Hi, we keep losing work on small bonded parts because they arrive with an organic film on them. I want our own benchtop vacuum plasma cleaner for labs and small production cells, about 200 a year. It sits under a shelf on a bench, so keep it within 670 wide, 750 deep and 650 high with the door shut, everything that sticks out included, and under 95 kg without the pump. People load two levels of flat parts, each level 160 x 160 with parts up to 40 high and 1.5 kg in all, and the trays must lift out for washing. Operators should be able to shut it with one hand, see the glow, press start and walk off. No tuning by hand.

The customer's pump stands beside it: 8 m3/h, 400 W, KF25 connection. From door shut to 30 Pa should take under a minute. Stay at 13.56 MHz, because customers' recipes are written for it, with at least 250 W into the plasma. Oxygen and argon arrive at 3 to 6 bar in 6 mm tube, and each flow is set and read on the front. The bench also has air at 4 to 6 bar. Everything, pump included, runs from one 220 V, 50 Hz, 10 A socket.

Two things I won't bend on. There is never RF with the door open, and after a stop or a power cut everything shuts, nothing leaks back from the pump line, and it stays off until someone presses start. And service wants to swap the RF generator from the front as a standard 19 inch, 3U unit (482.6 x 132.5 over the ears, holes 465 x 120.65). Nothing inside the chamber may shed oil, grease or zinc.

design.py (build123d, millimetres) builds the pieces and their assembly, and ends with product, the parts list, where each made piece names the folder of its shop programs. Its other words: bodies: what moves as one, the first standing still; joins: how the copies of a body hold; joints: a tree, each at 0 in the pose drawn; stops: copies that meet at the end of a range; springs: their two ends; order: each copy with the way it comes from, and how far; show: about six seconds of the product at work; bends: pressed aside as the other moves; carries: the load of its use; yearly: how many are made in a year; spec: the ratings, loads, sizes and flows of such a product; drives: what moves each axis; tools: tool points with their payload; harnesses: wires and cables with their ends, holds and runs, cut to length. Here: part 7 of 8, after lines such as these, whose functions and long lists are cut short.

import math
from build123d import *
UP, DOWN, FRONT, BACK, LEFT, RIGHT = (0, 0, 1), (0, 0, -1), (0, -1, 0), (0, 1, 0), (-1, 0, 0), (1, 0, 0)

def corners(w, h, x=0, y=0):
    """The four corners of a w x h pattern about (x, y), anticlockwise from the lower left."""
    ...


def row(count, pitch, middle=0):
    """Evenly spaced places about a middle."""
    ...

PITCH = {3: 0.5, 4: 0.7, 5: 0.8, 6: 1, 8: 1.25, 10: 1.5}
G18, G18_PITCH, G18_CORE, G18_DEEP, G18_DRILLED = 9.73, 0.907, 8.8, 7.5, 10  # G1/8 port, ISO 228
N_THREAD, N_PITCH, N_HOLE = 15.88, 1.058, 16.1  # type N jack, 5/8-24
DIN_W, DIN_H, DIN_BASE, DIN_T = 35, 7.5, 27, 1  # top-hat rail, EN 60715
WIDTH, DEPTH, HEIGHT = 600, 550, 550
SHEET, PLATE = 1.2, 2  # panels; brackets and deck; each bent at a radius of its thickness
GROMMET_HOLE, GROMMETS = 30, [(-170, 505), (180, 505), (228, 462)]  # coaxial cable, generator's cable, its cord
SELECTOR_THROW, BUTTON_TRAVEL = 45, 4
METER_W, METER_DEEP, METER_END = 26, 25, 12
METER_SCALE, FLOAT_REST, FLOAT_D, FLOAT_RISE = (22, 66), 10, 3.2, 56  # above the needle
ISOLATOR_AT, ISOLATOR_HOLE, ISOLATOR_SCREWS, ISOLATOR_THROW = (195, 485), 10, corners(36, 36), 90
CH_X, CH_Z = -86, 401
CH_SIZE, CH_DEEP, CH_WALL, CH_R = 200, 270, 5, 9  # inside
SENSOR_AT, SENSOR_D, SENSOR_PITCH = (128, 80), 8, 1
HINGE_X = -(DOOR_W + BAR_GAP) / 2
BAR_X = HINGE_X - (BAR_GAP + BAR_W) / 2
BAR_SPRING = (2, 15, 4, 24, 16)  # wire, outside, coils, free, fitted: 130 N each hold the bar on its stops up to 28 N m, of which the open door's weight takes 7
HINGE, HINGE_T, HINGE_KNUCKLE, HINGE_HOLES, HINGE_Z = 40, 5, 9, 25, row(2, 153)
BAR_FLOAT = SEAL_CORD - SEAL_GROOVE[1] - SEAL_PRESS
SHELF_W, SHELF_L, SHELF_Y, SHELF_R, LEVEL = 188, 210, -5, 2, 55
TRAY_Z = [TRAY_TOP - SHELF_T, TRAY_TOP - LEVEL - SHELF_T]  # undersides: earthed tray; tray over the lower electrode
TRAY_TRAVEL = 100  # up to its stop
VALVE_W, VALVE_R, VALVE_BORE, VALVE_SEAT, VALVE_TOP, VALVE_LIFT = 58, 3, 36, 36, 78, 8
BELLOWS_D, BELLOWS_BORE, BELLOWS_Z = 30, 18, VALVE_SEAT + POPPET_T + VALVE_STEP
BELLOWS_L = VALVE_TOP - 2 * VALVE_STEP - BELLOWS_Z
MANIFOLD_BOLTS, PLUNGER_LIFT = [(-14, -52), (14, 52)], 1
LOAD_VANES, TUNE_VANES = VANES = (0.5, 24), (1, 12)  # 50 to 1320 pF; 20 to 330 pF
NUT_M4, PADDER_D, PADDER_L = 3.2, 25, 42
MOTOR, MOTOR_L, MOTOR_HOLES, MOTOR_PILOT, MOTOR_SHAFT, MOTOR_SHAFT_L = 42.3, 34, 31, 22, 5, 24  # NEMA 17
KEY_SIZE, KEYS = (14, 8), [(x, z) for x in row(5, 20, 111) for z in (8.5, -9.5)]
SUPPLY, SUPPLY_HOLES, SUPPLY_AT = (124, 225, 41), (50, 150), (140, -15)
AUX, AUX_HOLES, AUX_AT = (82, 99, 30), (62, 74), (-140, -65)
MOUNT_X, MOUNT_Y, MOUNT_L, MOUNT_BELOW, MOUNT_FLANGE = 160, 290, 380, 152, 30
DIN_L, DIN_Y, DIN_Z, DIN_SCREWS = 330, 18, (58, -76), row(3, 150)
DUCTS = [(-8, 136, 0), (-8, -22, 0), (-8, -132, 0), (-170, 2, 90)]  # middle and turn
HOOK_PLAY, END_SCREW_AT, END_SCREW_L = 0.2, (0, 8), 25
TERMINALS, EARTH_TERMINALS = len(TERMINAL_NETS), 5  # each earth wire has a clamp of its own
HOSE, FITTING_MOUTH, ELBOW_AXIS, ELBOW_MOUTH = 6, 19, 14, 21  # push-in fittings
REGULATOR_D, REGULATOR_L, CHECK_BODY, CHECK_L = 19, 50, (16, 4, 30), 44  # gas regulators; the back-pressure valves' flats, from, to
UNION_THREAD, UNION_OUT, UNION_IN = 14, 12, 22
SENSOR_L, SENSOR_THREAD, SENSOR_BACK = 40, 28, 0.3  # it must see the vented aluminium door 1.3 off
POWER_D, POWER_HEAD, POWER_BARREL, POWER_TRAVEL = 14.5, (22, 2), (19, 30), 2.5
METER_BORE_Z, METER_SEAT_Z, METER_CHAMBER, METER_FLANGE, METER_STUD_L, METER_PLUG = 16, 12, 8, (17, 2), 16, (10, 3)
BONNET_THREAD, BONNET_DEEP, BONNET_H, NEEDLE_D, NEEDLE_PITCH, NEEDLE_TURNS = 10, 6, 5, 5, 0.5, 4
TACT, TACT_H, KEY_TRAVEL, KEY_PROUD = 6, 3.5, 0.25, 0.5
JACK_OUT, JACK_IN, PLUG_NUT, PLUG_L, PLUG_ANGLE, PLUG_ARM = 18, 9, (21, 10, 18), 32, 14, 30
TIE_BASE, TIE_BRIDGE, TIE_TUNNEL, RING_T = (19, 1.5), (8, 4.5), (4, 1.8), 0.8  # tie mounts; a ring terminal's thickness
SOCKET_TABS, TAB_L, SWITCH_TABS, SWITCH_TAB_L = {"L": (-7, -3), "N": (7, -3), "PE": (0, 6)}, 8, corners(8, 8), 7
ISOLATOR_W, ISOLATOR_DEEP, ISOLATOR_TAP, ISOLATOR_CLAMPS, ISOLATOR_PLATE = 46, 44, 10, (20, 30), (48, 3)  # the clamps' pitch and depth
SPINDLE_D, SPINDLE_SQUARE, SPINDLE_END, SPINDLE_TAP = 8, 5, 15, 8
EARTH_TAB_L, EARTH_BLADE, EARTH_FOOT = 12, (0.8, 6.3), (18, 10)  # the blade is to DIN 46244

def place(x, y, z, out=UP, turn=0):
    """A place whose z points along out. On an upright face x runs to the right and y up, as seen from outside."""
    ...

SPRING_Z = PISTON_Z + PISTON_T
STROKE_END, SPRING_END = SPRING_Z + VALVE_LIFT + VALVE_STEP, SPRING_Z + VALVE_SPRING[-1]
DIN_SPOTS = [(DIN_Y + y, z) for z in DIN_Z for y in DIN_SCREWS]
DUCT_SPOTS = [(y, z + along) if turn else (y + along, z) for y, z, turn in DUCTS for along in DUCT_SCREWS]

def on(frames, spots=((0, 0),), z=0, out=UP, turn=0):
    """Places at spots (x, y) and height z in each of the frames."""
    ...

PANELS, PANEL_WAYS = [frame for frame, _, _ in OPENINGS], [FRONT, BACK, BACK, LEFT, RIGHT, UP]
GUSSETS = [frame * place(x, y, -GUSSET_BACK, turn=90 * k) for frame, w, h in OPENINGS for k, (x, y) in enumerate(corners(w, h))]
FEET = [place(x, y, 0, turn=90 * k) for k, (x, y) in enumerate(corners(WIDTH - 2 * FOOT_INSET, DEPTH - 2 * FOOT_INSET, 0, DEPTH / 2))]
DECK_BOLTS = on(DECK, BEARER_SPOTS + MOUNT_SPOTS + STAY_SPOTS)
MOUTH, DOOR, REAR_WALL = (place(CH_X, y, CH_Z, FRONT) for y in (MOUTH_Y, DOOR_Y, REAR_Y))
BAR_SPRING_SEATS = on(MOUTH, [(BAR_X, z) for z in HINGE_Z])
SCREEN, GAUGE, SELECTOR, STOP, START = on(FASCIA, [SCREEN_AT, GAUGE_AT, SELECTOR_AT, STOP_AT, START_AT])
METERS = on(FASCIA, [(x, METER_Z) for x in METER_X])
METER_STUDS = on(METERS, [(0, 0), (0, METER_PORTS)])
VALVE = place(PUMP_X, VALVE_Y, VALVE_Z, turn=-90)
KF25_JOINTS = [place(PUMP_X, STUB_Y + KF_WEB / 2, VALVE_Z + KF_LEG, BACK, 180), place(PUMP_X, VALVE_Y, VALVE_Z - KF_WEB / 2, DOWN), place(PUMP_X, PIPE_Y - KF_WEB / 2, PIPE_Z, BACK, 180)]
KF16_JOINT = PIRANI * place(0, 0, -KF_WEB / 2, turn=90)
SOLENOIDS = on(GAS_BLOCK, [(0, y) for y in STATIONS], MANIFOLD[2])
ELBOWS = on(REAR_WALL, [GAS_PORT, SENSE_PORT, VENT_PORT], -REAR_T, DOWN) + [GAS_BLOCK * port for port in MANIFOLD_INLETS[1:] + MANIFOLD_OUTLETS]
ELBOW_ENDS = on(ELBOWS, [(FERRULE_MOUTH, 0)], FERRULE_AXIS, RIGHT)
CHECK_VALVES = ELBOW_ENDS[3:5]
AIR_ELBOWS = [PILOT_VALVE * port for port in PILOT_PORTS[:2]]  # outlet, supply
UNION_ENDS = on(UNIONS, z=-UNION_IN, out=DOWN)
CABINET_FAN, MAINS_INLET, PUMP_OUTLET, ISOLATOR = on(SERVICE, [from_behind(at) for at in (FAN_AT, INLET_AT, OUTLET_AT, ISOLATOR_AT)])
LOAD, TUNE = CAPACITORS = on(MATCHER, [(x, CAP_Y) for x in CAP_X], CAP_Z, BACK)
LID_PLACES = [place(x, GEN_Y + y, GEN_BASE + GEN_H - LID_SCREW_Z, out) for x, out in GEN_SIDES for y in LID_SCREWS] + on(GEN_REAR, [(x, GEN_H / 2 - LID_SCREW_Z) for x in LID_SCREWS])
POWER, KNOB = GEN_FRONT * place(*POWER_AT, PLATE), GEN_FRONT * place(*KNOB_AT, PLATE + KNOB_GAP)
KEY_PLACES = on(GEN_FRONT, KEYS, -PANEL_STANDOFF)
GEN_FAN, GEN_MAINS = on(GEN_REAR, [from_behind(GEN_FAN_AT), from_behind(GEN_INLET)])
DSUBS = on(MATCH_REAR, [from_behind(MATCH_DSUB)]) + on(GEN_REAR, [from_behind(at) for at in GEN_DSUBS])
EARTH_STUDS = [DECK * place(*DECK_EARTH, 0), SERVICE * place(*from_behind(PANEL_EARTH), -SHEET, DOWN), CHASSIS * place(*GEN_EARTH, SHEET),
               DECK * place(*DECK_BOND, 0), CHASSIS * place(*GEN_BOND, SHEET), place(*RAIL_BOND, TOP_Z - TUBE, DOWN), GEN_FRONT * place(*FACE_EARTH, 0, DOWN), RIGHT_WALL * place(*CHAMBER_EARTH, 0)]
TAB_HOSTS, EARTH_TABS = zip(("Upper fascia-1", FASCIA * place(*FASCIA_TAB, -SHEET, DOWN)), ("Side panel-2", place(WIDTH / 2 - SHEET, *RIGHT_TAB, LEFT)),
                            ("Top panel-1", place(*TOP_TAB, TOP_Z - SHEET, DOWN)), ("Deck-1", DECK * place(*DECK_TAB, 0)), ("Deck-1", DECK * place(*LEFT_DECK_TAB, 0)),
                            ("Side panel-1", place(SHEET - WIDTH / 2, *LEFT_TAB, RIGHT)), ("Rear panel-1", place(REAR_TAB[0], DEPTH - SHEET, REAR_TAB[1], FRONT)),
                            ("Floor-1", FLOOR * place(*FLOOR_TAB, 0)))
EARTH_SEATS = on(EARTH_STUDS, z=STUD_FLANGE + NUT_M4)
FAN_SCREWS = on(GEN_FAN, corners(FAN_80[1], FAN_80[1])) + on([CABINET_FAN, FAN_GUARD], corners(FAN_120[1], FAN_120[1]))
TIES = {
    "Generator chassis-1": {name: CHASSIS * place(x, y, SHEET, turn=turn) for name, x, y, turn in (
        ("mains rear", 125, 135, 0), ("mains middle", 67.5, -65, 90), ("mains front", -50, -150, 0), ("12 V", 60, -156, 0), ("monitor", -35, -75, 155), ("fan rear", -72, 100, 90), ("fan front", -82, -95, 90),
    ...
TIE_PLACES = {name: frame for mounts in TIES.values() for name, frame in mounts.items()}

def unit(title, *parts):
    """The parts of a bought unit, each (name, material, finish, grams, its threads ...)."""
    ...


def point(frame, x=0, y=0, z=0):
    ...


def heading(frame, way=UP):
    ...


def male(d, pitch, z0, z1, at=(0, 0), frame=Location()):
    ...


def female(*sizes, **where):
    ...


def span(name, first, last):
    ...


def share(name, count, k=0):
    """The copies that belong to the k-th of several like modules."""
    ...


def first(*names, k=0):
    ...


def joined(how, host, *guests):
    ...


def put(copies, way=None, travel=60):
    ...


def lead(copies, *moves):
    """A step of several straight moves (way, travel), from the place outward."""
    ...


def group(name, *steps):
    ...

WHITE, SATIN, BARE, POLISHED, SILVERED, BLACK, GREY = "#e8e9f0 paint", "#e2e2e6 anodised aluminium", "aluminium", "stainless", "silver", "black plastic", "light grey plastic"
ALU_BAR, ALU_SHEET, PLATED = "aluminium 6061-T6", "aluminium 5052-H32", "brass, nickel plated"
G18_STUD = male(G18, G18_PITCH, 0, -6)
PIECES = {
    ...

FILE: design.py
    **unit("twin-ferrule compression fitting G1/8, 6 mm tube, straight, 316, with FKM O-ring and tube insert, for vacuum", ("Gauge fitting", "stainless steel 316", POLISHED, 27, G18_STUD)),
    **unit("twin-ferrule compression elbow G1/8, 6 mm tube, positionable, 316, with FKM O-ring and tube insert, for vacuum, cleaned for oxygen", ("Compression elbow", "stainless steel 316", POLISHED, 43, G18_STUD)),
    **unit("in-line check valve, opens at 1 bar, 6 mm compression to 6 mm stub, 316 and FKM, cleaned for oxygen", ("Back pressure valve", "stainless steel 316", POLISHED, 55)),
    **unit("in-line pressure regulator, preset 0.5 bar, inlet to 10 bar, non-relieving, G1/8 to 6 mm push-in, FKM, cleaned for oxygen", ("Gas regulator", PLATED, "nickel", 70, G18_STUD)),
    **unit("push-in bulkhead connector M14 x 1, 6 mm tube to G1/8, 10 bar, FKM, cleaned for oxygen",
           ("Gas bulkhead", PLATED, "nickel", 28, male(UNION_THREAD, 1, 0, -UNION_IN), female(G18, G18_PITCH, -UNION_IN, G18_DEEP - UNION_IN))),
    **unit("push-in elbow G1/8, 6 mm tube, swivelling, 10 bar", ("Elbow fitting", PLATED, "nickel", 13, G18_STUD)),
    **unit("push-in connector M5, 6 mm tube, straight, 10 bar", ("Valve fitting", PLATED, "nickel", 7, male(5, PITCH[5], 0, -4))),
    **unit("sintered filter G1/8, 10 micron", ("Vent filter", "stainless steel 316", POLISHED, 10, G18_STUD)),
    **unit("sintered silencer G1/8", ("Silencer", "sintered bronze", "bronze", 9, G18_STUD)),
    **unit("push-in bulkhead union M14 x 1, 6 mm tube, 10 bar", ("Bulkhead union", PLATED, "nickel", 28, male(UNION_THREAD, 1, 0, -UNION_IN))),
    # ---- electrics
    **unit("inductive sensor M8 x 40, flush, 3 mm on all metals (factor 1), PNP 24 V, plug M8", ("Door sensor", PLATED, "nickel", 12, male(SENSOR_D, SENSOR_PITCH, 0, -SENSOR_THREAD))),
    **unit("snap disc thermostat, opens at 70 C, 250 V 10 A, 6.3 mm tabs", ("Thermostat", "phenolic and aluminium", BLACK, 6)),
    **unit("microswitch V3 with pin plunger, 1 NO, gold contacts, 30 V 0.1 A, solder tabs", ("Cover switch", "PBT, glass-filled", BLACK, 6)),
    **unit("stepper motor NEMA 17 x 34, 0.26 N m, 1.2 A, D shaft 5", ("Tuning motor", "laminated steel and aluminium", "black paint", 216, *[female(3, PITCH[3], 0, -4.5, at) for at in corners(MOTOR_HOLES, MOTOR_HOLES)]),
           ("Tuning motor shaft", "stainless steel 303", "ground steel", 4.1)),
    **unit("ceramic RF power capacitor 220 pF 5 kV, 25 x 42, M4", ("Padding capacitor", "ceramic", "#b5482f paint", 55, female(4, PITCH[4], 0, 9), female(4, PITCH[4], PADDER_L, PADDER_L - 9))),
    **unit("RF amplifier module 13.56 MHz 300 W, 48 V, with crystal oscillator", ("RF amplifier", "aluminium", BARE, 650)),
    **unit("switching power supply 220 V to 48 V 600 W, enclosed, 225 x 124 x 41", ("Amplifier supply", "aluminium", BARE, 980, *[female(4, PITCH[4], 0, 6, at) for at in corners(*SUPPLY_HOLES)])),
    **unit("switching power supply 220 V to 12 V 50 W, enclosed, 99 x 82 x 30", ("Auxiliary supply", "aluminium", BARE, 230, *[female(3, PITCH[3], 0, 5, at) for at in corners(*AUX_HOLES)])),
    **unit("axial fan 80 x 25 with brushless motor, 12 V 2 W, 64 m3/h", ("Generator fan", "PBT, glass-filled", BLACK, 50), ("Generator fan rotor", "PBT, glass-filled", "dark grey plastic", 35)),
    **unit("axial fan 120 x 25 with brushless motor, 24 V 4 W, 135 m3/h", ("Cabinet fan", "PBT, glass-filled", BLACK, 101), ("Cabinet fan rotor", "PBT, glass-filled", "dark grey plastic", 70)),
    **unit("IEC appliance inlet C14, 10 A, with fuse, screwed, 6.3 mm tabs", ("Generator inlet", "PA6", BLACK, 18)),
    **unit("IEC appliance inlet C14, 10 A, with fuse and mains filter, screwed, 6.3 mm tabs", ("Mains inlet", "PA6", BLACK, 60)),
    **unit("IEC appliance outlet sheet F, 10 A, screwed, 6.3 mm tabs", ("Pump outlet", "PA6", BLACK, 15)),
    **unit("rotary isolating switch, 2-pole, 250 V 16 A, 90 degrees with detent, holes 36 x 36",
           ("Isolator body", "PA6-GF30 V0", GREY, 85, *[female(4, PITCH[4], -SHEET, -SHEET - ISOLATOR_TAP, at) for at in ISOLATOR_SCREWS]),
           ("Isolator spindle", "steel", "zinc steel", 22, female(3, PITCH[3], SPINDLE_END, SPINDLE_END - SPINDLE_TAP))),
    **unit("legend plate 48 x 48, holes 36 x 36", ("Isolator plate", "PC", "yellow plastic", 7)),
    **unit("wing knob 40 for a 5 mm square", ("Isolator knob", "PA6", "red plastic", 11)),
    **unit("type N bulkhead jack, 50 ohm, solder cup", ("N jack", PLATED, "nickel", 30, male(N_THREAD, N_PITCH, 5, JACK_OUT - 1.5), male(N_THREAD, N_PITCH, 0, -JACK_IN)),
           ("N jack nut", PLATED, "nickel", 3, female(N_THREAD, N_PITCH, 0, 3))),
    **unit("type N crimp plug for RG-142, right angle", ("Angled N plug", PLATED, "nickel", 55, female(N_THREAD, N_PITCH, 0, -PLUG_NUT[1]))),
    **unit("type N crimp plug for RG-142, straight", ("Straight N plug", PLATED, "nickel", 35, female(N_THREAD, N_PITCH, 0, -PLUG_NUT[1]))),
    **unit("D-sub socket, 9 ways, solder cups", ("D-sub socket", "tinned steel and PBT", "tin", 7)),
    **unit("D-sub jack screw M3 x 8", ("D-sub screw", PLATED, "nickel", 1, male(3, PITCH[3], 0, -8))),
    **unit("top-hat rail 35 x 7.5, slotted, 330 long", ("DIN rail", "steel", "zinc steel", 110)),
    **unit("slotted wiring duct 25 x 40 with lid, 296 long", ("Duct", "PVC", "grey plastic", 41), ("Duct lid", "PVC", "grey plastic", 18)),
    **unit("rail end stop, screw clamp", ("End stop", "PA66", "grey plastic", 9, female(3, PITCH[3], DIN_H, END_SCREW_L - 1, END_SCREW_AT))),
    **unit("compact PLC for a rail, 24 V, 8 inputs, 8 outputs in two groups, RS-485", ("PLC", "PC-ABS V0", "dark grey plastic", 370)),
    **unit("analogue module for a PLC, 4 inputs, 2 outputs, 0 to 10 V", ("Analogue module", "PC-ABS V0", "dark grey plastic", 220)),
    **unit("interface relay 24 V 6 A", ("Interlock relay", "PA6-GF30 V0", GREY, 29)),
    **unit("interface relay 24 V 6 A, one changeover contact, with freewheel diode", ("Hold relay", "PA6-GF30 V0", GREY, 29)),
    **unit("two-pole distribution terminal block for a rail, 500 V 32 A, screw clamps to 4 mm2", ("Mains block", "PA66 V0", "grey plastic", 80)),
    **unit("rail power supply 24 V 3.8 A 90 W", ("Control supply", "PA6-GF30 V0", GREY, 270)),
    **unit("contactor 3-pole 9 A with a mirror break contact, coil 24 V DC with suppressor, screw fixing", ("RF contactor", "PA6-GF30 V0", GREY, 290)),
    **unit("contactor 3-pole 9 A, coil 24 V DC with suppressor", ("Pump contactor", "PA6-GF30 V0", GREY, 290)),
    **unit("miniature circuit breaker 2-pole C10", ("Main breaker", "PA6-GF30 V0", GREY, 135)),
    **unit(f"strip of {TERMINALS} feed-through rail terminals, 2.5 mm2 24 A, one screw clamp a side, two bridge shafts", ("Terminal strip", "PA66 V0", "grey plastic", 9 * TERMINALS)),
    **unit("plug-in terminal bridge, 5.2 pitch, 24 A, red", ("Plus bridge", "copper", "red plastic", 14)),
    **unit("plug-in terminal bridge, 5.2 pitch, 24 A, blue", ("Minus bridge", "copper", "blue plastic", 15)),
    **unit("rail earth terminal, 2.5 mm2, one screw clamp a side", ("Earth terminal", "PA66 V0", "#8cb82e plastic", 10)),
}

# ---- What moves
SHELVES = dict(zip(["upper tray", "lower tray"], zip(share("Tray", 2), TRAY_Z, ["Left slide-2", "Left double slide-1"])))
ROTORS, GASES, VALVES = ["load capacitor", "tune capacitor"], ["A", "B"], ["vent valve", "gas A valve", "gas B valve"]
# name: button, its housing, place, travel
BUTTONS = {"start": ("Start button-1", "Start head-1", START, BUTTON_TRAVEL), "stop": ("Stop button-1", "Stop head-1", STOP, BUTTON_TRAVEL),
           "generator power": ("Power button-1", "Power switch-1", POWER, POWER_TRAVEL),
           **{f"key {k + 1}": (copy, f"Key switch-{k + 1}", KEY_PLACES[k], KEY_TRAVEL) for k, copy in enumerate(first("RF on key", "RF off key") + share("Key", 8))}}
FANS = {"Generator fan": (GEN_FAN, 3000), "Cabinet fan": (CABINET_FAN, 2300)}  # place, turns a minute
DOOR_SWING, ROTOR_SWING, FOOT_TURNS = 180, 90, 18
ROTOR_SHAFTS = first("Load rotor shaft", "Tune rotor shaft")
STATOR_PAIRS = [share(f"{kind} stator bar", 2) for kind in ("Load", "Tune")]
ROTOR_STACKS = [share(f"{kind} rotor vane", count) for kind, (_, count) in zip(("Load", "Tune"), VANES)]
STATOR_STACKS = [share(f"{kind} stator vane", count + 1) for kind, (_, count) in zip(("Load", "Tune"), VANES)]

BODIES = {
    "cabinet": ["Bottom rail-1"],
    "hinge bar": ["Hinge bar-1"] + share("Bar stop screw", 2) + share("Bar guide", 2) + share("Hinge bar leaf", 2) + share("Hinge screw", 4, 1),
    "door": first("Door", "Door seal", "Window", "Window O-ring", "Window cushion", "Bezel", "Door handle") + share("Door handle screw", 2) + share("Hinge door leaf", 2) + share("Hinge screw", 4)
    + ["Magnet keeper-1", "Catch screw-2", "Tray pusher-1"] + share("Pusher screw", 2) + share("Door contact strip", 2),
    **{name: first("Tray", "Tray pin", k=k) for k, name in enumerate(SHELVES)},
    **{name: [ROTOR_SHAFTS[k]] + first("Coupling", "Stop pin", "Tuning motor shaft", k=k) + ROTOR_STACKS[k] + share("Coupling screw", 2, k)
       for k, name in enumerate(ROTORS)},
    "isolation valve": first("Valve poppet", "Seat O-ring", "Seat retainer", "Retainer screw", "Valve piston", "Cylinder O-ring", "Piston washer", "Piston nut"),
    **{name: first("Solenoid plunger", k=k) for k, name in enumerate(VALVES)},
    **{f"needle {gas}": first("Needle", "Needle knob", "Needle knob cap", k=k) for k, gas in enumerate(GASES)},
    **{f"float {gas}": first("Float", k=k) for k, gas in enumerate(GASES)},
    "selector": ["Selector handle-1"],
    "isolator": first("Isolator spindle", "Isolator knob", "Isolator knob screw"),
    "generator knob": first("Encoder shaft", "Generator knob", "Knob screw"),
    **{name: [button[0]] for name, button in BUTTONS.items()},
    **{name.lower(): [f"{name} rotor-1"] for name in FANS},
    **{f"foot {k + 1}": first("Foot", "Foot pad", "Foot nut", k=k) for k in range(4)},  # the nut turns by itself, and locks against the plate
}


def joint(name, kind, at, axis, *ends, **more):
    return {"name": name, "type": kind, "on": "cabinet", "moves": name, "at": at, "axis": list(axis), **({"range": list(ends)} if ends else {}), **more}


def stops(name, between, *ends):
    return [{"joint": name, "at": end, "between": between} for end in ends]


JOINTS = [
    joint("hinge bar", "slide", point(MOUTH, BAR_X), FRONT, 0, BAR_FLOAT, holds_by="load"),  # at 0 the chamber is pumped down; once it is vented, the bar stands on its stop screws
    joint("door", "hinge", point(DOOR, HINGE_X, 0, HINGE_T), DOWN, 0, DOOR_SWING, on="hinge bar", holds_by=first("Door magnet", "Magnet keeper")),
    *[joint(name, "slide", [CH_X, SHELF_Y, CH_Z + z], FRONT, 0, TRAY_TRAVEL, after={"door": 110}) for name, (_, z, _) in SHELVES.items()],  # with its stop lifted off, a tray comes right out
    *[joint(name, "hinge", point(frame), BACK, -ROTOR_SWING, ROTOR_SWING) for name, frame in zip(ROTORS, CAPACITORS)],
    joint("isolation valve", "slide", point(VALVE, z=VALVE_SEAT), UP, 0, VALVE_LIFT),
    *[joint(name, "slide", point(frame), UP, 0, PLUNGER_LIFT) for name, frame in zip(VALVES, SOLENOIDS)],
    *[joint(f"needle {gas}", "screw", point(METERS[k], z=METER_DEEP), FRONT, 0, 360 * NEEDLE_TURNS, pitch=NEEDLE_PITCH) for k, gas in enumerate(GASES)],
    *[joint(f"float {gas}", "slide", point(METERS[k], 0, FLOAT_REST, METER_BORE_Z), UP, 0, FLOAT_RISE, holds_by="load") for k, gas in enumerate(GASES)],
    joint("selector", "hinge", point(SELECTOR), FRONT, 0, SELECTOR_THROW, holds_by=first("Selector head", "Selector handle")),
    joint("isolator", "hinge", point(ISOLATOR), BACK, 0, ISOLATOR_THROW, holds_by=first("Isolator body", "Isolator spindle")),
    joint("generator knob", "hinge", point(KNOB), BACK),
    *[joint(name, "slide", point(frame), BACK, 0, travel) for name, (_, _, frame, travel) in BUTTONS.items()],  # their own springs, and the power switch's latch, are left out
    *[joint(name.lower(), "hinge", point(frame), FRONT) for name, (frame, _) in FANS.items()],
    *[joint(f"foot {k + 1}", "screw", point(FEET[k]), DOWN, 0, 360 * FOOT_TURNS, pitch=PITCH[10], comes_out=True) for k in range(4)],
]

STOPS = [
    *stops("hinge bar", first("Hinge bar", "Chamber flange"), 0), *stops("hinge bar", first("Bar stop screw", "Chamber flange"), BAR_FLOAT),
    *stops("door", first("Door", "Chamber flange"), 0), *stops("door", first("Hinge door leaf", "Hinge bar leaf"), DOOR_SWING),
    *[s for k, (name, (shelf, _, slide)) in enumerate(SHELVES.items()) for s in stops(name, [shelf, slide], 0) + stops(name, first("Tray pin", "Tray stop", k=k), TRAY_TRAVEL)],
    *[s for k, name in enumerate(ROTORS) for post, end in zip(share("Stop post", 2, k), (-ROTOR_SWING, ROTOR_SWING)) for s in stops(name, [f"Stop pin-{k + 1}", post], end)],
    *stops("isolation valve", first("Valve poppet", "Valve body"), 0), *stops("isolation valve", first("Valve poppet", "Valve bonnet"), VALVE_LIFT),
    *[s for k, name in enumerate(VALVES) for s in stops(name, [f"Solenoid plunger-{k + 1}", "Gas manifold-1"], 0) + stops(name, first("Solenoid plunger", "Solenoid core", k=k), PLUNGER_LIFT)],
    *[s for k, gas in enumerate(GASES) for s in stops(f"needle {gas}", first("Needle", "Flowmeter body", k=k), 0) + stops(f"needle {gas}", first("Needle", "Needle bonnet", k=k), 360 * NEEDLE_TURNS)
      + stops(f"float {gas}", first("Float", "Flowmeter body", k=k), 0) + stops(f"float {gas}", first("Float", "Flowmeter plug", k=k), FLOAT_RISE)],
    *[s for name, (button, housing, _, travel) in BUTTONS.items() for s in stops(name, [button, housing], 0, travel)],
]

DRIVES = [
    *[{"joint": name, "by": first("Tuning motor", "Tuning motor shaft", k=k), "rated": 0.13, "peak": 0.26, "speed": 180, "brake": False} for k, name in enumerate(ROTORS)],
    {"joint": "isolation valve", "by": first("Valve cylinder", "Valve piston"), "rated": 470, "peak": 700, "speed": 40, "brake": False},
    *[{"joint": name, "by": first("Solenoid core", "Solenoid plunger", k=k), "rated": 6, "peak": 9, "speed": 50, "brake": False} for k, name in enumerate(VALVES)],
    *[{"joint": name.lower(), "by": first(name, f"{name} rotor"), "rated": 0.005, "peak": 0.01, "speed": 6 * rpm, "brake": False} for name, (_, rpm) in FANS.items()],
]

SPRINGS = [
    {"copy": "Valve spring-1", "from": ["isolation valve", point(VALVE, z=SPRING_Z)], "to": ["cabinet", point(VALVE, z=SPRING_END)]},
    {"copy": "Valve bellows-1", "from": ["isolation valve", point(VALVE, z=BELLOWS_Z)], "to": ["cabinet", point(VALVE, z=BELLOWS_Z + BELLOWS_L)]},
    *[{"copy": copy, "from": ["cabinet", point(frame)], "to": ["hinge bar", point(frame, z=BAR_SPRING[-1])]} for copy, frame in zip(share("Hinge bar spring", 2), BAR_SPRING_SEATS)],
]

# ---- What holds
# Screws and nuts on hinges, hinge bar, handles, fans and motors take medium threadlocker, and the bezel's thread a dry PTFE film; the amplifier lies on heat paste
# the members below and above each opening, which carry its gussets
GUSSET_RAILS = [("Cross rail-1", "Top rail-1"), ("Cross rail-2", "Top rail-2"), ("Bottom rail-2", "Cross rail-2"), ("Side rail-1", "Side rail-3"), ("Side rail-2", "Side rail-4"), ("Top rail-1", "Top rail-2")]
UPPER_DEVICES = ["End stop-1", "PLC-1", "Analogue module-1", *share("Interlock relay", 2), "Hold relay-1", "Control supply-1", "Pump contactor-1", "Mains block-1", "Main breaker-1", "End stop-2"]
LOWER_DEVICES = ["End stop-3", "Terminal strip-1", *share("Earth terminal", EARTH_TERMINALS), "End stop-4"]
TIE_MOUNTS = dict(zip(TIE_PLACES, share("Tie mount", len(TIE_PLACES))))
EARTHED = dict(zip(share("Earth stud", 6) + first("Face earth stud", "Chamber earth stud"),
                   first("Deck", "Service panel", "Generator chassis", "Deck", "Generator chassis") + ["Side rail-4", "Generator face-1", "Chamber shell-2"]))
PLATE_NUTS = share("Plate nut", len(DIN_SPOTS + DUCT_SPOTS))
WALL_FITTINGS = share("Thermostat stud", 2) + ["Chamber earth stud-1"]
KF25_PAIRS = [("Pump stub-1", "Valve stub-2"), ("Valve stub-1", "Pump elbow-1"), ("Pump elbow-1", "Pump stub-2")]

JOINS = [
    # Nuts, standoffs and studs called pressed are self-clinching: the sheet flows into their undercut
    # A gusset or foot plate is welded to both tubes of its corner, and listed with one
    *[j for k in range(2) for post in share("Post", 2, k) for j in joined("weld", post, first("Bottom rail", "Cross rail", "Top rail", k=k))],
    *[j for k in range(4) for j in joined("weld", f"Side rail-{k + 1}", f"Post-{k % 2 + 1}", f"Post-{k % 2 + 3}")],
    *[j for rail in span("Side rail", 5, 6) + ["Deck-1"] for j in joined("weld", rail, share("Cross rail", 2))],
    *joined("weld", "Floor-1", share("Bottom rail", 2), share("Side rail", 2)),
    *[[rail, over, "weld"] for rail, over in zip(share("Hold down rail", 2), span("Side rail", 5, 6))],
    *[j for k in range(2) for j in joined("weld", f"Bottom rail-{k + 1}", share("Foot plate", 2, k))],
    *[[f"Gusset-{k + 1}", GUSSET_RAILS[k // 4][k % 4 // 2], "weld"] for k in range(len(GUSSETS))],
    *[[*first("Panel standoff", "Gusset", k=k), "press"] for k in range(len(GUSSETS))],
    *[j for rail in first("Bottom rail", "Cross rail") for j in joined("weld", rail, share("Rack strip", 2))],
    *joined("press", "Rack strip-1", "Rack standoff-1", "Rack standoff-4"), *joined("press", "Rack strip-2", span("Rack standoff", 2, 3)),
    *[[*first("Foot pad", "Foot", k=k), "glue"] for k in range(4)],
    *joined("press", "Floor-1", share("Floor nut", 4)), *joined("press", "Service panel-1", share("Service cover nut", 4)),
    *joined("press", "Deck-1", share("Deck nut", len(DECK_BOLTS)), share("Manifold nut", 2), share("Pilot nut", 2), share("Matcher foot nut", 4)),
    *joined("press", "Chamber bearer-1", "Bearer nut-1", "Bearer nut-4"), *joined("press", "Chamber bearer-2", span("Bearer nut", 2, 3)),
    *[[stud, host, "weld"] for stud, host in [*EARTHED.items(), *zip(share("Earth tab", len(EARTH_TABS)), TAB_HOSTS)]],
    ["Top stiffener-1", "Top panel-1", "weld"],  # spot welds, 60 apart along both feet
    *joined("glue", "Upper fascia-1", share("Warning label", 3)),  # they stick to the cross rail too
    *joined("glue", "Door-1", share("Door contact strip", 2)),
    # chamber and pump line
    ["Chamber shell-1", "Chamber shell-2", "weld"],
    *[j for end in first("Chamber flange", "Chamber rear wall") for j in joined("weld", end, share("Chamber shell", 2))],
    *joined("weld", "Chamber rear wall-1", first("Pump stub", "Gauge stub")),
    *joined("weld", "Chamber shell-1", "Chamber lug-1", "Chamber lug-4", "Holder stud-1", share("Slide stud", 6)),
    *joined("weld", "Chamber shell-2", span("Chamber lug", 2, 3), share("Slide stud", 6, 1), WALL_FITTINGS),
    *joined("weld", "Pump pipe-1", span("Pump stub", 2, 3), "Pipe lug-1"), *joined("press", "Pipe stay-1", share("Stay nut", 2)),
    *[j for k, flanges in enumerate(KF25_PAIRS) for flange in flanges for j in joined("clamp", flange, share("KF25 clamp", 2, k))],
    *[j for flange in first("Gauge stub", "Pirani port") for j in joined("clamp", flange, share("KF16 clamp", 2))],
    ["Door seal-1", "Door-1", "snap"],
    *[[*first("Tray pin", "Tray", k=k), "weld"] for k in range(2)], ["Tray stop-1", "Right slide-2", "press"], ["Tray stop-2", "Right double slide-1", "press"],
    *joined("press", "Chamber flange-1", share("Hinge bar bush", 2)), *joined("press", "Hinge bar-1", share("Bar guide", 2)),
    *[[valve, elbow, "crimp"] for valve, elbow in zip(share("Back pressure valve", 2), span("Compression elbow", 4, 5))],  # the nut swages the ferrules onto the stub
    *joined("weld", "Valve body-1", share("Valve stub", 2)), ["Valve bellows-1", "Valve bonnet-1", "weld"],
    ["Stem bush-1", "Valve bonnet-1", "press"], ["Stem circlip-1", "Valve bonnet-1", "snap"],
    *joined("glue", "Screen case-1", first("Screen foil", "Screen mask", "Screen display"), share("Screen lamp", 3)), *joined("clamp", "Screen case-1", share("Screen clamp", 4)),
    *joined("glue", "Gauge case-1", first("Gauge display", "Gauge set key"), share("Gauge key", 2)), ["Gauge clip-1", "Gauge case-1", "clamp"],
    *[j for k in range(2) for j in joined("glue", f"Flowmeter body-{k + 1}", share("Flowmeter port", 2, k))],
    *[[*first(copy, "Needle knob", k=k), how] for k in range(2) for copy, how in (("Needle", "press"), ("Needle knob cap", "glue"))],
    *[[*first(f"{name} contacts", f"{name} head"), "snap"] for name in ("Selector", "Stop", "Start")],
    # matcher
    *[j for shaft, vanes in zip(ROTOR_SHAFTS, ROTOR_STACKS) for j in joined("solder", shaft, vanes)],
    *[j for bars, vanes in zip(STATOR_PAIRS, STATOR_STACKS) for bar in bars for j in joined("solder", bar, vanes)],
    *[[*first("Rotor bush", "Capacitor plate", k=k), "press"] for k in range(4)],
    *[[*first("Stop pin", "Coupling", k=k), "press"] for k in range(2)],
    *joined("press", "Matcher partition-1", share("Matcher nut", 4), share("Stop post", 4), share("Board standoff", 4)),
    *joined("press", "Matcher case-1", span("Matcher nut", 5, 9), share("Cover switch stud", 2)),
    # generator
    *joined("press", "Generator chassis-1", share("Generator handle nut", 4), share("Ear nut", 4), share("Panel board standoff", 6), span("Board standoff", 5, 12)),
    *joined("weld", "Generator chassis-1", share("Corner angle", 4)),  # three spot welds in each leg
    *joined("press", "Generator lid-1", share("Lid nut", len(LID_PLACES))),
    *joined("solder", "Panel board-1", "Encoder-1", share("Key switch", len(KEYS))),
    *joined("press", "Mounting plate-1", PLATE_NUTS, share("Plate top nut", 2)), *joined("weld", "Side rail-4", share("Brace stud", 2)),
    # the end stops shut the devices in on their rails
    *[j for k in range(2) for j in joined("clamp", f"DIN rail-{k + 1}", share("End stop", 2, k))],
    *[[*first("Duct lid", "Duct", k=k), "snap"] for k in range(len(DUCTS))],
    *joined("snap", "Terminal strip-1", first("Plus bridge", "Minus bridge")),
    *[[TIE_MOUNTS[name], host, "glue"] for host, mounts in TIES.items() for name in mounts],
]


# ---- Order of assembly
def capacitor_steps(k):
    """The vanes drop into their grooves, and a comb holds their tips while each stack is soldered in one heat; then stator and rotor are meshed and set between the plates."""
    stator = STATOR_STACKS[k]
    return [
        group(f"stator {k + 1}", put(stator[0]), put(STATOR_PAIRS[k], DOWN), put(stator[1:], UP)),
        group(f"rotor {k + 1}", put(ROTOR_SHAFTS[k]), put(ROTOR_STACKS[k], LEFT)),
        *[group(f"{end} plate {k + 1}", put(first("Capacitor plate", k=n)), put(first("Rotor bush", k=n), way)) for n, (end, way) in enumerate((("front", BACK), ("rear", FRONT)), 2 * k)],
        group(ROTORS[k], put(f"@stator {k + 1}"), put(f"@rotor {k + 1}", UP), put(f"@rear plate {k + 1}", BACK), put(share("Stator nut", 2, 2 * k + 1), BACK), put(f"@front plate {k + 1}", FRONT),
              put(share("Stator nut", 2, 2 * k) + first("Wiper", k=k), FRONT), put(["Earth strap-1", "Output strap-1"][k], FRONT), put(share("Wiper screw", 2, k), FRONT),
              put(first("Coupling", k=k), BACK), put([f"Coupling screw-{2 * k + 1}", f"Stop pin-{k + 1}"], UP)),
    ]


def kf_ring(size, way, k=0):
    return put(first(f"{size} ring", f"{size} seal", k=k), way, 30)


def kf_clamp(size, frame, k=0):
    """The halves close round the flanges, and the bolt swings into their forks."""
    out = heading(frame, RIGHT), 120
    return [*[lead(half, (heading(frame, way), 22), (heading(frame), 14), out) for half, way in zip(share(f"{size} clamp", 2, k), (BACK, FRONT))], put(first(f"{size} clamp bolt", k=k), *out)]


def fan_steps(copies, k):
    """The nuts go in from the sides, between the fan's flanges."""
    nuts, screw = share("Fan nut", 4, k), FAN_SCREWS[4 * k]
    return [put(copies, FRONT), put(nuts[::3], heading(screw, LEFT), 30), put(nuts[1:3], heading(screw, RIGHT), 30), put(share("Fan screw", 4, k), heading(screw))]


def stick(host, travel=10):
    return [put(TIE_MOUNTS[name], heading(frame), travel) for name, frame in TIES[host].items()]


def earth_steps(*studs):
    """A toothed washer and a second nut go over each ring terminal."""
    return [put(copy, heading(EARTH_STUDS[k]), 20) for k in studs for copy in (f"Toothed washer-{k + 1}", f"Earth nut-{k + 1 + len(EARTH_STUDS)}")]


def close_panel(copy, k):
    return [put(copy, PANEL_WAYS[k], 80), put(share("Panel screw", 4, k), PANEL_WAYS[k])]


FRAME_STEPS = [
    group("floor", put("Floor-1"), put(share("Floor nut", 4), DOWN), put("Earth tab-8", UP)),
    group("deck", put("Deck-1"), put(share("Deck nut", len(DECK_BOLTS)) + share("Manifold nut", 2) + share("Pilot nut", 2) + share("Matcher foot nut", 4), DOWN), put(["Earth stud-1", "Earth stud-4", "Earth tab-4", "Earth tab-5"], UP)),
    put("Bottom rail-1"), put(share("Post", 2), UP), put("Cross rail-1", FRONT), put("Top rail-1", UP), put(share("Side rail", 6), BACK), put("@floor", BACK, DEPTH), put("@deck", BACK, DEPTH),
    put(first("Bottom rail", "Cross rail", "Top rail", k=1), BACK), put(share("Post", 2, 1), BACK), put(share("Foot plate", 4) + share("Hold down rail", 2) + share("Brace stud", 2) + ["Earth stud-6"], DOWN),
    *[put(share(name, 4, k), way) for k, way in enumerate(PANEL_WAYS) for name in ("Gusset", "Panel standoff")],
    put(share("Rack strip", 2), FRONT), put(share("Rack standoff", 4), FRONT),
    *[step for k in range(4) for step in (group(f"foot {k + 1}", put(first("Foot", k=k)), put(first("Foot pad", k=k), DOWN), put(first("Foot nut", k=k), UP)), put(f"@foot {k + 1}", DOWN))],
    put(share("Grommet", len(GROMMETS)) + ["Large grommet-1", "Earth nut-1", "Earth nut-4"], UP), put("Earth nut-6", DOWN), *stick("Deck-1"),
    put(share("Generator runner", 2), FRONT, 400), put(share("Runner screw", 4), UP),
    group("left bearer", put("Chamber bearer-1"), put(["Bearer nut-1", "Bearer nut-4"], DOWN, 80)), put("@left bearer", FRONT, 260),
    group("right bearer", put("Chamber bearer-2"), put(span("Bearer nut", 2, 3), DOWN, 80)), put("@right bearer", FRONT, 260), put(share("Deck screw", 4), UP, 350),
]

FASCIA_STEPS = [
    group("upper fascia", put("Upper fascia-1"), put("Earth tab-1", BACK),
          put(first("Screen case", "Screen foil", "Screen mask", "Screen display") + share("Screen lamp", 3), FRONT), put(share("Screen clamp", 2), UP, 20), put(share("Screen clamp", 2, 1), DOWN, 20),
          put(first("Gauge case", "Gauge display", "Gauge set key") + share("Gauge key", 2), FRONT), put("Gauge clip-1", BACK), put("Gauge fitting-1", BACK),
          put(first("Selector head", "Selector handle"), FRONT), put(first("Stop head", "Stop button"), FRONT), put(first("Start head", "Start button"), FRONT), put(share("Button nut", 3), BACK),
          *[put(first("Flowmeter body", "Flowmeter plug", "Float", "Needle bonnet", "Needle", "Needle knob", "Needle knob cap", k=k) + share("Flowmeter port", 2, k), FRONT) for k in range(2)],
          put(share("Flowmeter nut", 4), BACK)),
    *close_panel("@upper fascia", 0), put(first("Selector contacts", "Stop contacts", "Start contacts"), BACK),
]

CHAMBER_STEPS = [
    group("left shell", put("Chamber shell-1"), put(share("Slide stud", 6) + ["Holder stud-1"], RIGHT, 110), put(["Chamber lug-1", "Chamber lug-4"], LEFT)),
    group("right shell", put("Chamber shell-2"), put(share("Slide stud", 6, 1), LEFT, 110), put(span("Chamber lug", 2, 3) + WALL_FITTINGS, RIGHT)),
    group("hinge bar", put("Hinge bar-1"), put(share("Bar guide", 2), BACK), put(share("Hinge bar spring", 2), BACK)),
    group("gas tube", put("Gas tube-1"), put("Gas tube holder-1", LEFT)),
    group("chamber", put("Chamber rear wall-1"), put(first("Pump stub", "Gauge stub"), BACK), put("@left shell", LEFT, 120), put("@right shell", RIGHT, 120), put("Chamber flange-1", FRONT),
          *[step for k, (side, way) in enumerate((("Left", RIGHT), ("Right", LEFT))) for copies in (share(f"{side} slide", 2) + first(f"{side} double slide"), share("Slide washer", 6, k), share("Slide nut", 6, k))
            for step in [lead(copies, (way, 20), (FRONT, CH_DEEP))]],
          put("Baffle-1", FRONT, 300), put(share("Baffle screw", 2), FRONT, 300),
          put("Insulator O-ring-1", BACK), put("Outer insulator-1", BACK), put("Rod O-ring-1", BACK), put("RF rod-1", BACK, 80),
          *[put(copies, FRONT, 300) for copies in ("Inner insulator-1", "RF bus-1", "Rod washer-1", "Rod nut-1", share("Earth leaf", 2), share("Leaf screw", 4),
                                                   share("Electrode", 2), "Contact leaf-1", share("Electrode screw", 4), "@gas tube")],
          *[lead(copy, (RIGHT, 20), (UP, 12), (FRONT, 60)) for copy in first("Holder washer", "Holder nut")],
          put("Return sleeve-1", BACK), put(share("Sleeve screw", 4) + ["RF gasket-1"], BACK), put(share("Compression elbow", 3), BACK),
          put("Door sensor-1", BACK, 330), put("Sensor nut-1", BACK, 330), put("Door rest-1", DOWN), put(share("Rest screw", 2), DOWN),
          put("Thermostat-1", RIGHT), put(share("Thermostat nut", 2) + ["Earth nut-8"], RIGHT),
          put(share("Hinge bar bush", 2) + ["Door magnet-1"], FRONT), put("Catch screw-1", FRONT), put("@hinge bar", FRONT), put(share("Bar stop screw", 2), BACK, 350)),
    put("@chamber", FRONT, 380), put(share("Lug screw", 4), UP, 300), *earth_steps(3, 7),
    group("door", put("Door-1"), put("Window O-ring-1", FRONT), put("Window-1", FRONT), put("Window cushion-1", FRONT), put("Bezel-1", FRONT),
          put("Door handle-1", FRONT), put(share("Door handle screw", 2) + first("Door seal", "Magnet keeper", "Tray pusher") + share("Door contact strip", 2), BACK), put(["Catch screw-2"] + share("Pusher screw", 2), BACK),
          *[put(first("Hinge bar leaf", "Hinge door leaf", k=k), FRONT) for k in range(2)], put(share("Hinge screw", 4), FRONT)),
    *[step for k in range(2) for step in (group(f"tray {k + 1}", put(first("Tray", k=k)), put(first("Tray pin", k=k), UP)), put(f"@tray {k + 1}", FRONT, 300),
                                          lead(first("Tray stop", k=k), (UP, 8), (FRONT, 60)))],
    put("@door", FRONT), put(share("Hinge screw", 4, 1), FRONT),
]

MATCHER_STEPS = [
    *capacitor_steps(0), *capacitor_steps(1),
    group("partition", put("Matcher partition-1"), put(share("Matcher nut", 2), UP, 20), put(share("Matcher nut", 2, 1), DOWN, 20), put(share("Stop post", 4), BACK), put(share("Board standoff", 4), FRONT),
          *[put(first("Tuning motor", "Tuning motor shaft", k=k), BACK) for k in range(2)], put(share("Motor screw", 8), FRONT), put("Feed grommet-1", BACK), put("Matcher board-1", BACK), put(share("Board screw", 4), BACK)),
    group("tuner", put("@tune capacitor"), put("Coil-1", BACK, 20), put("Coil nut-1", BACK), put("@load capacitor", BACK, 120), put("Coil nut-2", FRONT), put(first("Feed nut", "Padding capacitor"), BACK),
          put("@partition", BACK), put("Padder screw-1", BACK), put(["Coupling screw-2", "Coupling screw-4"], UP, 130)),
    group("matcher", put("Matcher case-1"), put(span("Matcher nut", 5, 6), RIGHT, 20), put(span("Matcher nut", 7, 8), LEFT, 20), put("Matcher nut-9", FRONT),
          put(share("Cover switch stud", 2), BACK), put("Cover switch-1", FRONT), put(share("Cover switch nut", 2), FRONT),
          put("@tuner", UP, 200), put(share("Capacitor screw", 8) + share("Matcher screw", 2), DOWN), put("Earth strap screw-1", BACK),
          put(first("N jack", "D-sub socket"), BACK), put(share("D-sub screw", 2), BACK), put(["N jack nut-1"] + share("D-sub nut", 2), FRONT, 14)),
    lead("@matcher", (BACK, 24), (UP, 40), (BACK, 260)),
    *[lead(share(name, 2, k), (BACK, 9), (UP, 65)) for k in range(2) for name in ("Return washer", "Return screw")],
    lead("Matcher shim-1", (FRONT, 25), (UP, 350)), lead(span("Matcher shim", 2, 3), (RIGHT, 45), (UP, 5), (BACK, 300)), lead("Matcher shim-4", (BACK, 25), (UP, 100), (BACK, 100)),
    lead(share("Matcher foot washer", 4), (UP, 185), (BACK, 20), (UP, 165)), put(share("Matcher foot screw", 4), UP, 350), put("Output screw-1", BACK),
    group("matcher cover", put("Matcher cover-1"), put("Cover finger-1", FRONT), put("Finger screw-1", BACK)),
    lead("@matcher cover", (UP, 29), (BACK, 280)), put(span("Matcher screw", 3, 4), UP, 170), put(span("Matcher screw", 5, 6), LEFT), put(span("Matcher screw", 7, 8), RIGHT), put("Angled N plug-1", BACK),
]

LINE_STEPS = [
    kf_ring("KF16", BACK), put(first("Pirani port", "Pirani head"), BACK, 280), *kf_clamp("KF16", KF16_JOINT),
    group("piston", put("Valve piston-1"), put("Cylinder O-ring-1", UP)),
    group("valve insert", put("Valve bonnet-1"), put("Valve bellows-1", DOWN), put("Stem bush-1", DOWN), put("Valve poppet-1", DOWN, 100), *[put(copy, DOWN) for copy in first("Seat O-ring", "Seat retainer", "Retainer screw")],
          *[put(copy, UP) for copy in first("Stem O-ring", "Stem washer", "Stem circlip") + ["Cylinder O-ring-2", "@piston"] + first("Piston washer", "Piston nut")]),
    group("isolation valve", put("Valve body-1"), put("Valve stub-1", DOWN), put("Valve stub-2", FRONT), put("Bonnet O-ring-1", UP), put("@valve insert", UP),
          *[put(copy, UP, 80) for copy in first("Valve spring", "Valve cylinder", "Valve yoke")], put(share("Valve screw", 4), UP, 100), put("Valve fitting-1", RIGHT)),
    kf_ring("KF25", BACK), put("@isolation valve", BACK, 280), *kf_clamp("KF25", KF25_JOINTS[0]),
    kf_ring("KF25", DOWN, 1), lead("Pump elbow-1", (DOWN, 10), (BACK, 250)), *kf_clamp("KF25", KF25_JOINTS[1], 1),
    group("pump pipe", put("Pump pipe-1"), put("Pipe lug-1", BACK, 80), put("Pump stub-2", FRONT), put("Pump stub-3", BACK)),
    group("pipe stay", put("Pipe stay-1"), put(share("Stay nut", 2), FRONT)), put("@pipe stay", BACK, 100), put(span("Deck screw", 8, 9), UP, 350),
    kf_ring("KF25", BACK, 2), lead("@pump pipe", (BACK, 10), (UP, 35), (BACK, 170)), *kf_clamp("KF25", KF25_JOINTS[2], 2), put(share("Stay screw", 2), BACK),
    *[group(name, put(first("Solenoid core", "Solenoid coil", "Solenoid plunger", k=k)), put(first("Core O-ring", k=k), DOWN)) for k, name in enumerate(VALVES)],
    group("manifold", put("Gas manifold-1"), *[put(f"@{name}", UP) for name in VALVES],
          put(span("Compression elbow", 4, 5) + ["Vent filter-1"], RIGHT), put("Compression elbow-6", FRONT), put("Compression elbow-7", BACK), put(share("Back pressure valve", 2), UP)),
    put("@manifold", UP, 350), put(share("Manifold screw", 2), UP, 350),
    group("pilot", put(first("Pilot valve", "Pilot coil")), put("Elbow fitting-1", RIGHT), put(["Elbow fitting-2", "Silencer-1"], LEFT)),
    put("@pilot", UP, 350), put(share("Pilot screw", 2), UP, 350),
]

ELECTRIC_STEPS = [
    group("mounting plate", put("Mounting plate-1"), put(PLATE_NUTS, LEFT), put(share("Plate top nut", 2), DOWN, 20), put(share("DIN rail", 2) + share("Duct", 4) + ["Grommet-4"], RIGHT), put(share("Rail screw", 6) + share("Duct screw", 8), RIGHT),
          *stick("Mounting plate-1"), *[put(device, BACK, DIN_L + 30) for device in UPPER_DEVICES + LOWER_DEVICES], put(share("End stop screw", 4), RIGHT), put(first("Plus bridge", "Minus bridge"), RIGHT)),
    put("@mounting plate", UP, 350), lead(span("Deck screw", 5, 7), (UP, 130), (LEFT, 30), (UP, 220)),
    lead(share("Plate brace", 2), (LEFT, 20), (UP, 60)), put(share("Brace screw", 2), UP), put(share("Brace nut", 2), DOWN, 30),
    group("panel board", put("Panel board-1"), put(first("Encoder", "Encoder shaft"), FRONT), *[put(list(button[:2]), FRONT) for name, button in BUTTONS.items() if name.startswith("key")]),
    group("generator face", put("Generator face-1"), put("Face earth stud-1", BACK), put("Earth nut-7", BACK), put(first("Power switch", "Power button"), FRONT), put("Power switch nut-1", BACK)),
    group("generator lid", put("Generator lid-1"), put(share("Lid nut", 3), RIGHT, 20), put(share("Lid nut", 3, 1), LEFT, 20), put(share("Lid nut", 3, 2), FRONT, 20)),
    group("generator", put("Generator chassis-1"), put(share("Corner angle", 4), UP, 140), put(share("Generator handle nut", 4), BACK, 10), put(share("Ear nut", 2), RIGHT, 20), put(share("Ear nut", 2, 1), LEFT, 20), put(share("Contactor nut", 2), RIGHT),
          put(share("Panel board standoff", 6) + share("Board standoff", 4, 2), FRONT), put(share("Board standoff", 4, 1), DOWN), put(["Earth stud-3", "Earth stud-5"], UP, 140), put(["Earth nut-3", "Earth nut-5"], UP, 140),
          *fan_steps(first("Generator fan", "Generator fan rotor"), 0), put(["N jack-2", "Generator inlet-1"] + span("D-sub socket", 2, 3), BACK), put(span("D-sub screw", 3, 6) + share("Socket screw", 2), BACK),
          put(["N jack nut-2"] + span("D-sub nut", 3, 6) + share("Socket nut", 2), FRONT), *stick("Generator chassis-1", 140),
          lead(first("LCD module", "LCD glass"), (BACK, 30), (UP, 140)), lead("@panel board", (BACK, 30), (UP, 140)), put(share("Panel board screw", 6) + share("Board screw", 4, 2), BACK),
          put(first("Amplifier supply", "Auxiliary supply", "Heat sink", "Filter board"), UP, 140), put(share("Supply screw", 4) + share("Auxiliary screw", 4) + share("Heat sink screw", 4), DOWN),
          put("RF amplifier-1", UP, 140), put(share("Amplifier screw", 4) + share("Board screw", 4, 1), UP, 140),
          *stick("Amplifier supply-1"), *stick("RF amplifier-1"), put("RF contactor-1", UP, 140), put(share("Contactor screw", 2), LEFT, 80),
          put("@generator face", FRONT), put(share("Generator handle", 2) + ["Generator knob-1"], FRONT), put(share("Generator handle screw", 4), FRONT), put("Knob screw-1", DOWN, 80),
          put("Fan hood-1", UP, 140), put(share("Hood screw", 2), UP, 140),
          *earth_steps(2, 4, 6), put("@generator lid", UP), put(share("Lid screw", 3, 2), BACK),
          *[put(copies, way) for k, way in enumerate((LEFT, RIGHT)) for copies in (first("Rack ear", k=k), share("Ear screw", 2, k) + share("Lid screw", 3, k))]),
    put("@generator", FRONT, 500), put("Lower fascia-1", FRONT, 100), put(share("Rack screw", 4), FRONT, 100), put("Straight N plug-1", BACK, 180),
]

CLOSING_STEPS = [
    group("service panel", put("Service panel-1"), put(["Earth stud-2"] + share("Service cover nut", 4), FRONT), put("Earth nut-2", FRONT), *fan_steps(first("Cabinet fan", "Cabinet fan rotor"), 1), *fan_steps("Fan guard-1", 2),
          put(first("Mains inlet", "Pump outlet", "Bulkhead union") + share("Gas bulkhead", 2), BACK, 80),
          put(span("Socket screw", 3, 6), BACK), put(span("Socket nut", 3, 6) + share("Union nut", 3), FRONT, 80), put(share("Gas regulator", 2), FRONT), *stick("Service panel-1"),
          put(first("Isolator body", "Isolator spindle"), FRONT), *[put(copies, BACK) for copies in ("Isolator plate-1", share("Isolator screw", 4), "Isolator knob-1", "Isolator knob screw-1")]),
    group("rear panel", put("Rear panel-1"), put("Earth tab-7", FRONT)),
    group("left panel", put("Side panel-1"), put("Earth tab-6", RIGHT)),
    group("right panel", put("Side panel-2"), put("Earth tab-2", LEFT)),
    group("top panel", put("Top panel-1"), put(["Top stiffener-1", "Earth tab-3"], DOWN)),
    *close_panel("@service panel", 1), *earth_steps(0, 1, 5),
    put("Service cover-1", BACK), put(share("Service cover screw", 4), BACK),
    lead("Duct lid-1", (RIGHT, 70), (DOWN, 8), (RIGHT, 60)), put("Duct lid-2", RIGHT, 130), lead("Duct lid-3", (RIGHT, 25), (UP, 50), (RIGHT, 100)), lead("Duct lid-4", (RIGHT, 25), (UP, MOUNT_L)),
    *[step for k, copy in enumerate(["@rear panel", "@left panel", "@right panel", "@top panel"], 2) for step in close_panel(copy, k)],
    put(share("Warning label", 3), FRONT, 100),
]


# ---- Pipes and cables
# Mains, 220 V 50 Hz, 5.3 A: Mains inlet, the isolator on the service panel, Main breaker, Mains block, then Control supply (0.5 A), Generator inlet (2.8 A, fused at 4 A), and by Pump contactor Pump outlet (2 A).
# Earth: Mains inlet to the Earth terminals, and from them to deck, service panel, right panel, Pump outlet, Control supply, PLC and generator;
# from the deck to chamber, upper fascia and left panel, from the frame to the top and rear panels, and from the generator's chassis to its face.
# 24 V, 2.8 A, limited to 3.8 A, from Control supply through Selector contacts to Plus bridge: PLC, Analogue module, screen, sensors, Cabinet fan and the matcher.
# The latch: 24 V passes Stop contacts (CLEAR) and Thermostat (READY). The second of Start contacts pulls in Hold relay, whose own contact then feeds its coil (RUN).
# Stop, overheating or loss of power drops it, and it stays out until Start is pressed again.
# PLC inputs: Start contacts, CLEAR, READY, RUN, Door sensor, pressure switch, RF contactor's mirror contact; Pirani gauge, forward and reflected power by Analogue module; the screen by RS-485.
# PLC outputs fed by RUN: Pump contactor, Pilot coil, the two gases' Solenoid coils, RF contactor and RF enable. The vent's Solenoid coil is in the second group, which Plus bridge feeds.
# RF is cut in two ways. RF contactor, in the generator, breaks both poles of Amplifier supply alone; its coil hangs on its PLC output and both Interlock relays (vacuum, door).
# RF enable runs from the PLC, which reads door and vacuum too, through the matcher's Cover switch to an optocoupler on Panel board.
# A cycle: with the door shut and RF contactor proved out, Start runs the pump and opens the isolation valve; gas and RF contactor come at 30 Pa, and RF once the pressure is steady, for the set time.
# Then gas and RF go off, the PLC drops RF contactor, the residue is pumped away, and the isolation valve shuts before the vent opens.
# After Stop, overheating or loss of power every valve is shut: the screen's vent key then airs the chamber, or Start begins a new cycle.
# Generator: Power switch breaks both poles of both supplies, and their screws earth them. 48 V, 9 A, from Amplifier supply to RF amplifier;
# 12 V, 1 A, from Auxiliary supply to Panel board and Generator fan, which stay on whatever the interlocks do.
# RF, 122 V, 2.5 A: RF amplifier, Filter board, both N jacks, the detector on Matcher board, the load capacitor's stator.
# Matcher: Matcher board drives both Tuning motors at 1.2 A, and takes 24 V and its signals by its D-sub socket.

def mouth(copy, frame, by="fitting", **more):
    return {"on": copy, "by": by, "at": point(frame), "out": heading(frame), "row": heading(frame, RIGHT), **more}


def pins(copy, frame, by, spots):
    """Single wire ends at spots (x, y) of a frame; they leave along its z."""
    middle = [sum(v) / len(spots) for v in zip(*spots)]
    return mouth(copy, frame * place(*middle, 0), by, pins={str(k): point(frame, *at) for k, at in enumerate(spots, 1)})


def ferrules(copy, frame, size, side, spots):
    return pins(copy, frame * place(0, side * size[1] / 2, 0, BACK if side > 0 else FRONT), "ferrule", [(-side * x, high) for x, high in spots])


def board(name, ref, **more):
    return {"board": f"{name} board-1", "ref": ref, **more}


def tie(name, bundle):
    return {"tie": TIE_MOUNTS[name], "at": point(TIE_PLACES[name], z=TIE_BRIDGE[1] + bundle / 2), "along": heading(TIE_PLACES[name], RIGHT)}


def lug(copy, frame, out):
    return {"on": copy, "by": "ring M4", "at": point(frame), "out": list(out), "row": heading(frame)}


def earth_lug(k, out):
    return lug(list(EARTHED)[k], EARTH_SEATS[k], out)


def earth_tab(host, which=0):
    k = TAB_HOSTS.index(host) + which
    return mouth(f"Earth tab-{k + 1}", EARTH_TABS[k] * place(0, 0, EARTH_TAB_L - TAB_L / 2), "spade 6.3")


def tabs(copy, frame, deep, *poles):
    return pins(copy, frame * place(0, 0, -deep - TAB_L / 2, DOWN, 180), "spade 6.3", [SOCKET_TABS[pole] for pole in poles])


def cups(k, count, start=0):
    """Solder cups behind a D-sub socket."""
    return pins(f"D-sub socket-{k + 1}", DSUBS[k] * place(0, 0, -6, DOWN), "solder", ([(x, -1.42) for x in row(5, 2.77)] + [(x, 1.42) for x in row(4, 2.77)])[start:start + count])


def dsub_plug(k, **more):
    return mouth(f"D-sub socket-{k + 1}", DSUBS[k] * place(0, 0, 7), "D-sub 9", **more)


COLOURS = {"L": "brown", "N": "light blue", "PE": "green-yellow", "GND": "black", "+5V": "red", "+12V": "red", "+24V": "red", "24V": "orange", "+48V": "red"}
SIGNALS = ["white", "grey", "violet", "pink", "yellow", "green"]


def colour(net, k):
    return COLOURS.get(net.split("_")[0], SIGNALS[k % len(SIGNALS)])


def wires(nets, size, amps, a="a", b="b"):
    return [[net, f"{a}.{k + 1}", f"{b}.{k + 1}", f"{size} {colour(net, k)}", amps] for k, net in enumerate(nets)]


def cable(kind, d, nets, amps, numbers=range(1, 10), a="a", b="b"):
    return {"kind": kind, "d": d, "from": a, "to": b, "cores": [[net, str(pin), str(k + 1), colour(net, k), amps] for k, (net, pin) in enumerate(zip(nets, numbers))]}


def covered(run, cover):
    return {**run, "cover": cover} if cover else run


def harness(name, after, a, b, way, bundle=0, cover=None, **content):
    """One run from a to b; the names in its way are tie mounts."""
    return {"name": name, "after": after, "ends": {"a": a, "b": b}, "holds": {stop: tie(stop, bundle) for stop in way if isinstance(stop, str)},
            "runs": [covered({"via": ["a", *way, "b"]}, cover)], **content}


def hose(name, kind, start, end, *way):
    return harness(name, "@service panel" if start in SUPPLIES else "@mounting plate", start, end, way, HOSE, cables=[{"kind": f"{kind} hose 6x4", "d": HOSE, "from": "a", "to": "b"}])


TO_GAS, TO_SENSE, TO_VENT, _, _, VENT_OUT, GAS_OUT = map(mouth, share("Compression elbow", len(ELBOWS)), ELBOW_ENDS)
INTO_A, INTO_B = map(mouth, share("Back pressure valve", 2), on(CHECK_VALVES, z=CHECK_L))
PILOT_OUT, PILOT_IN = map(mouth, share("Elbow fitting", 2), on(AIR_ELBOWS, [(ELBOW_MOUTH, 0)], ELBOW_AXIS, RIGHT))
A_IN, A_OUT, B_IN, B_OUT = map(mouth, share("Flowmeter port", 4), on(METER_STUDS, z=-METER_STUD_L, out=DOWN))
SUPPLIES = list(map(mouth, share("Gas regulator", 2) + ["Bulkhead union-1"], on(UNION_ENDS[:2], z=REGULATOR_L) + UNION_ENDS[2:]))
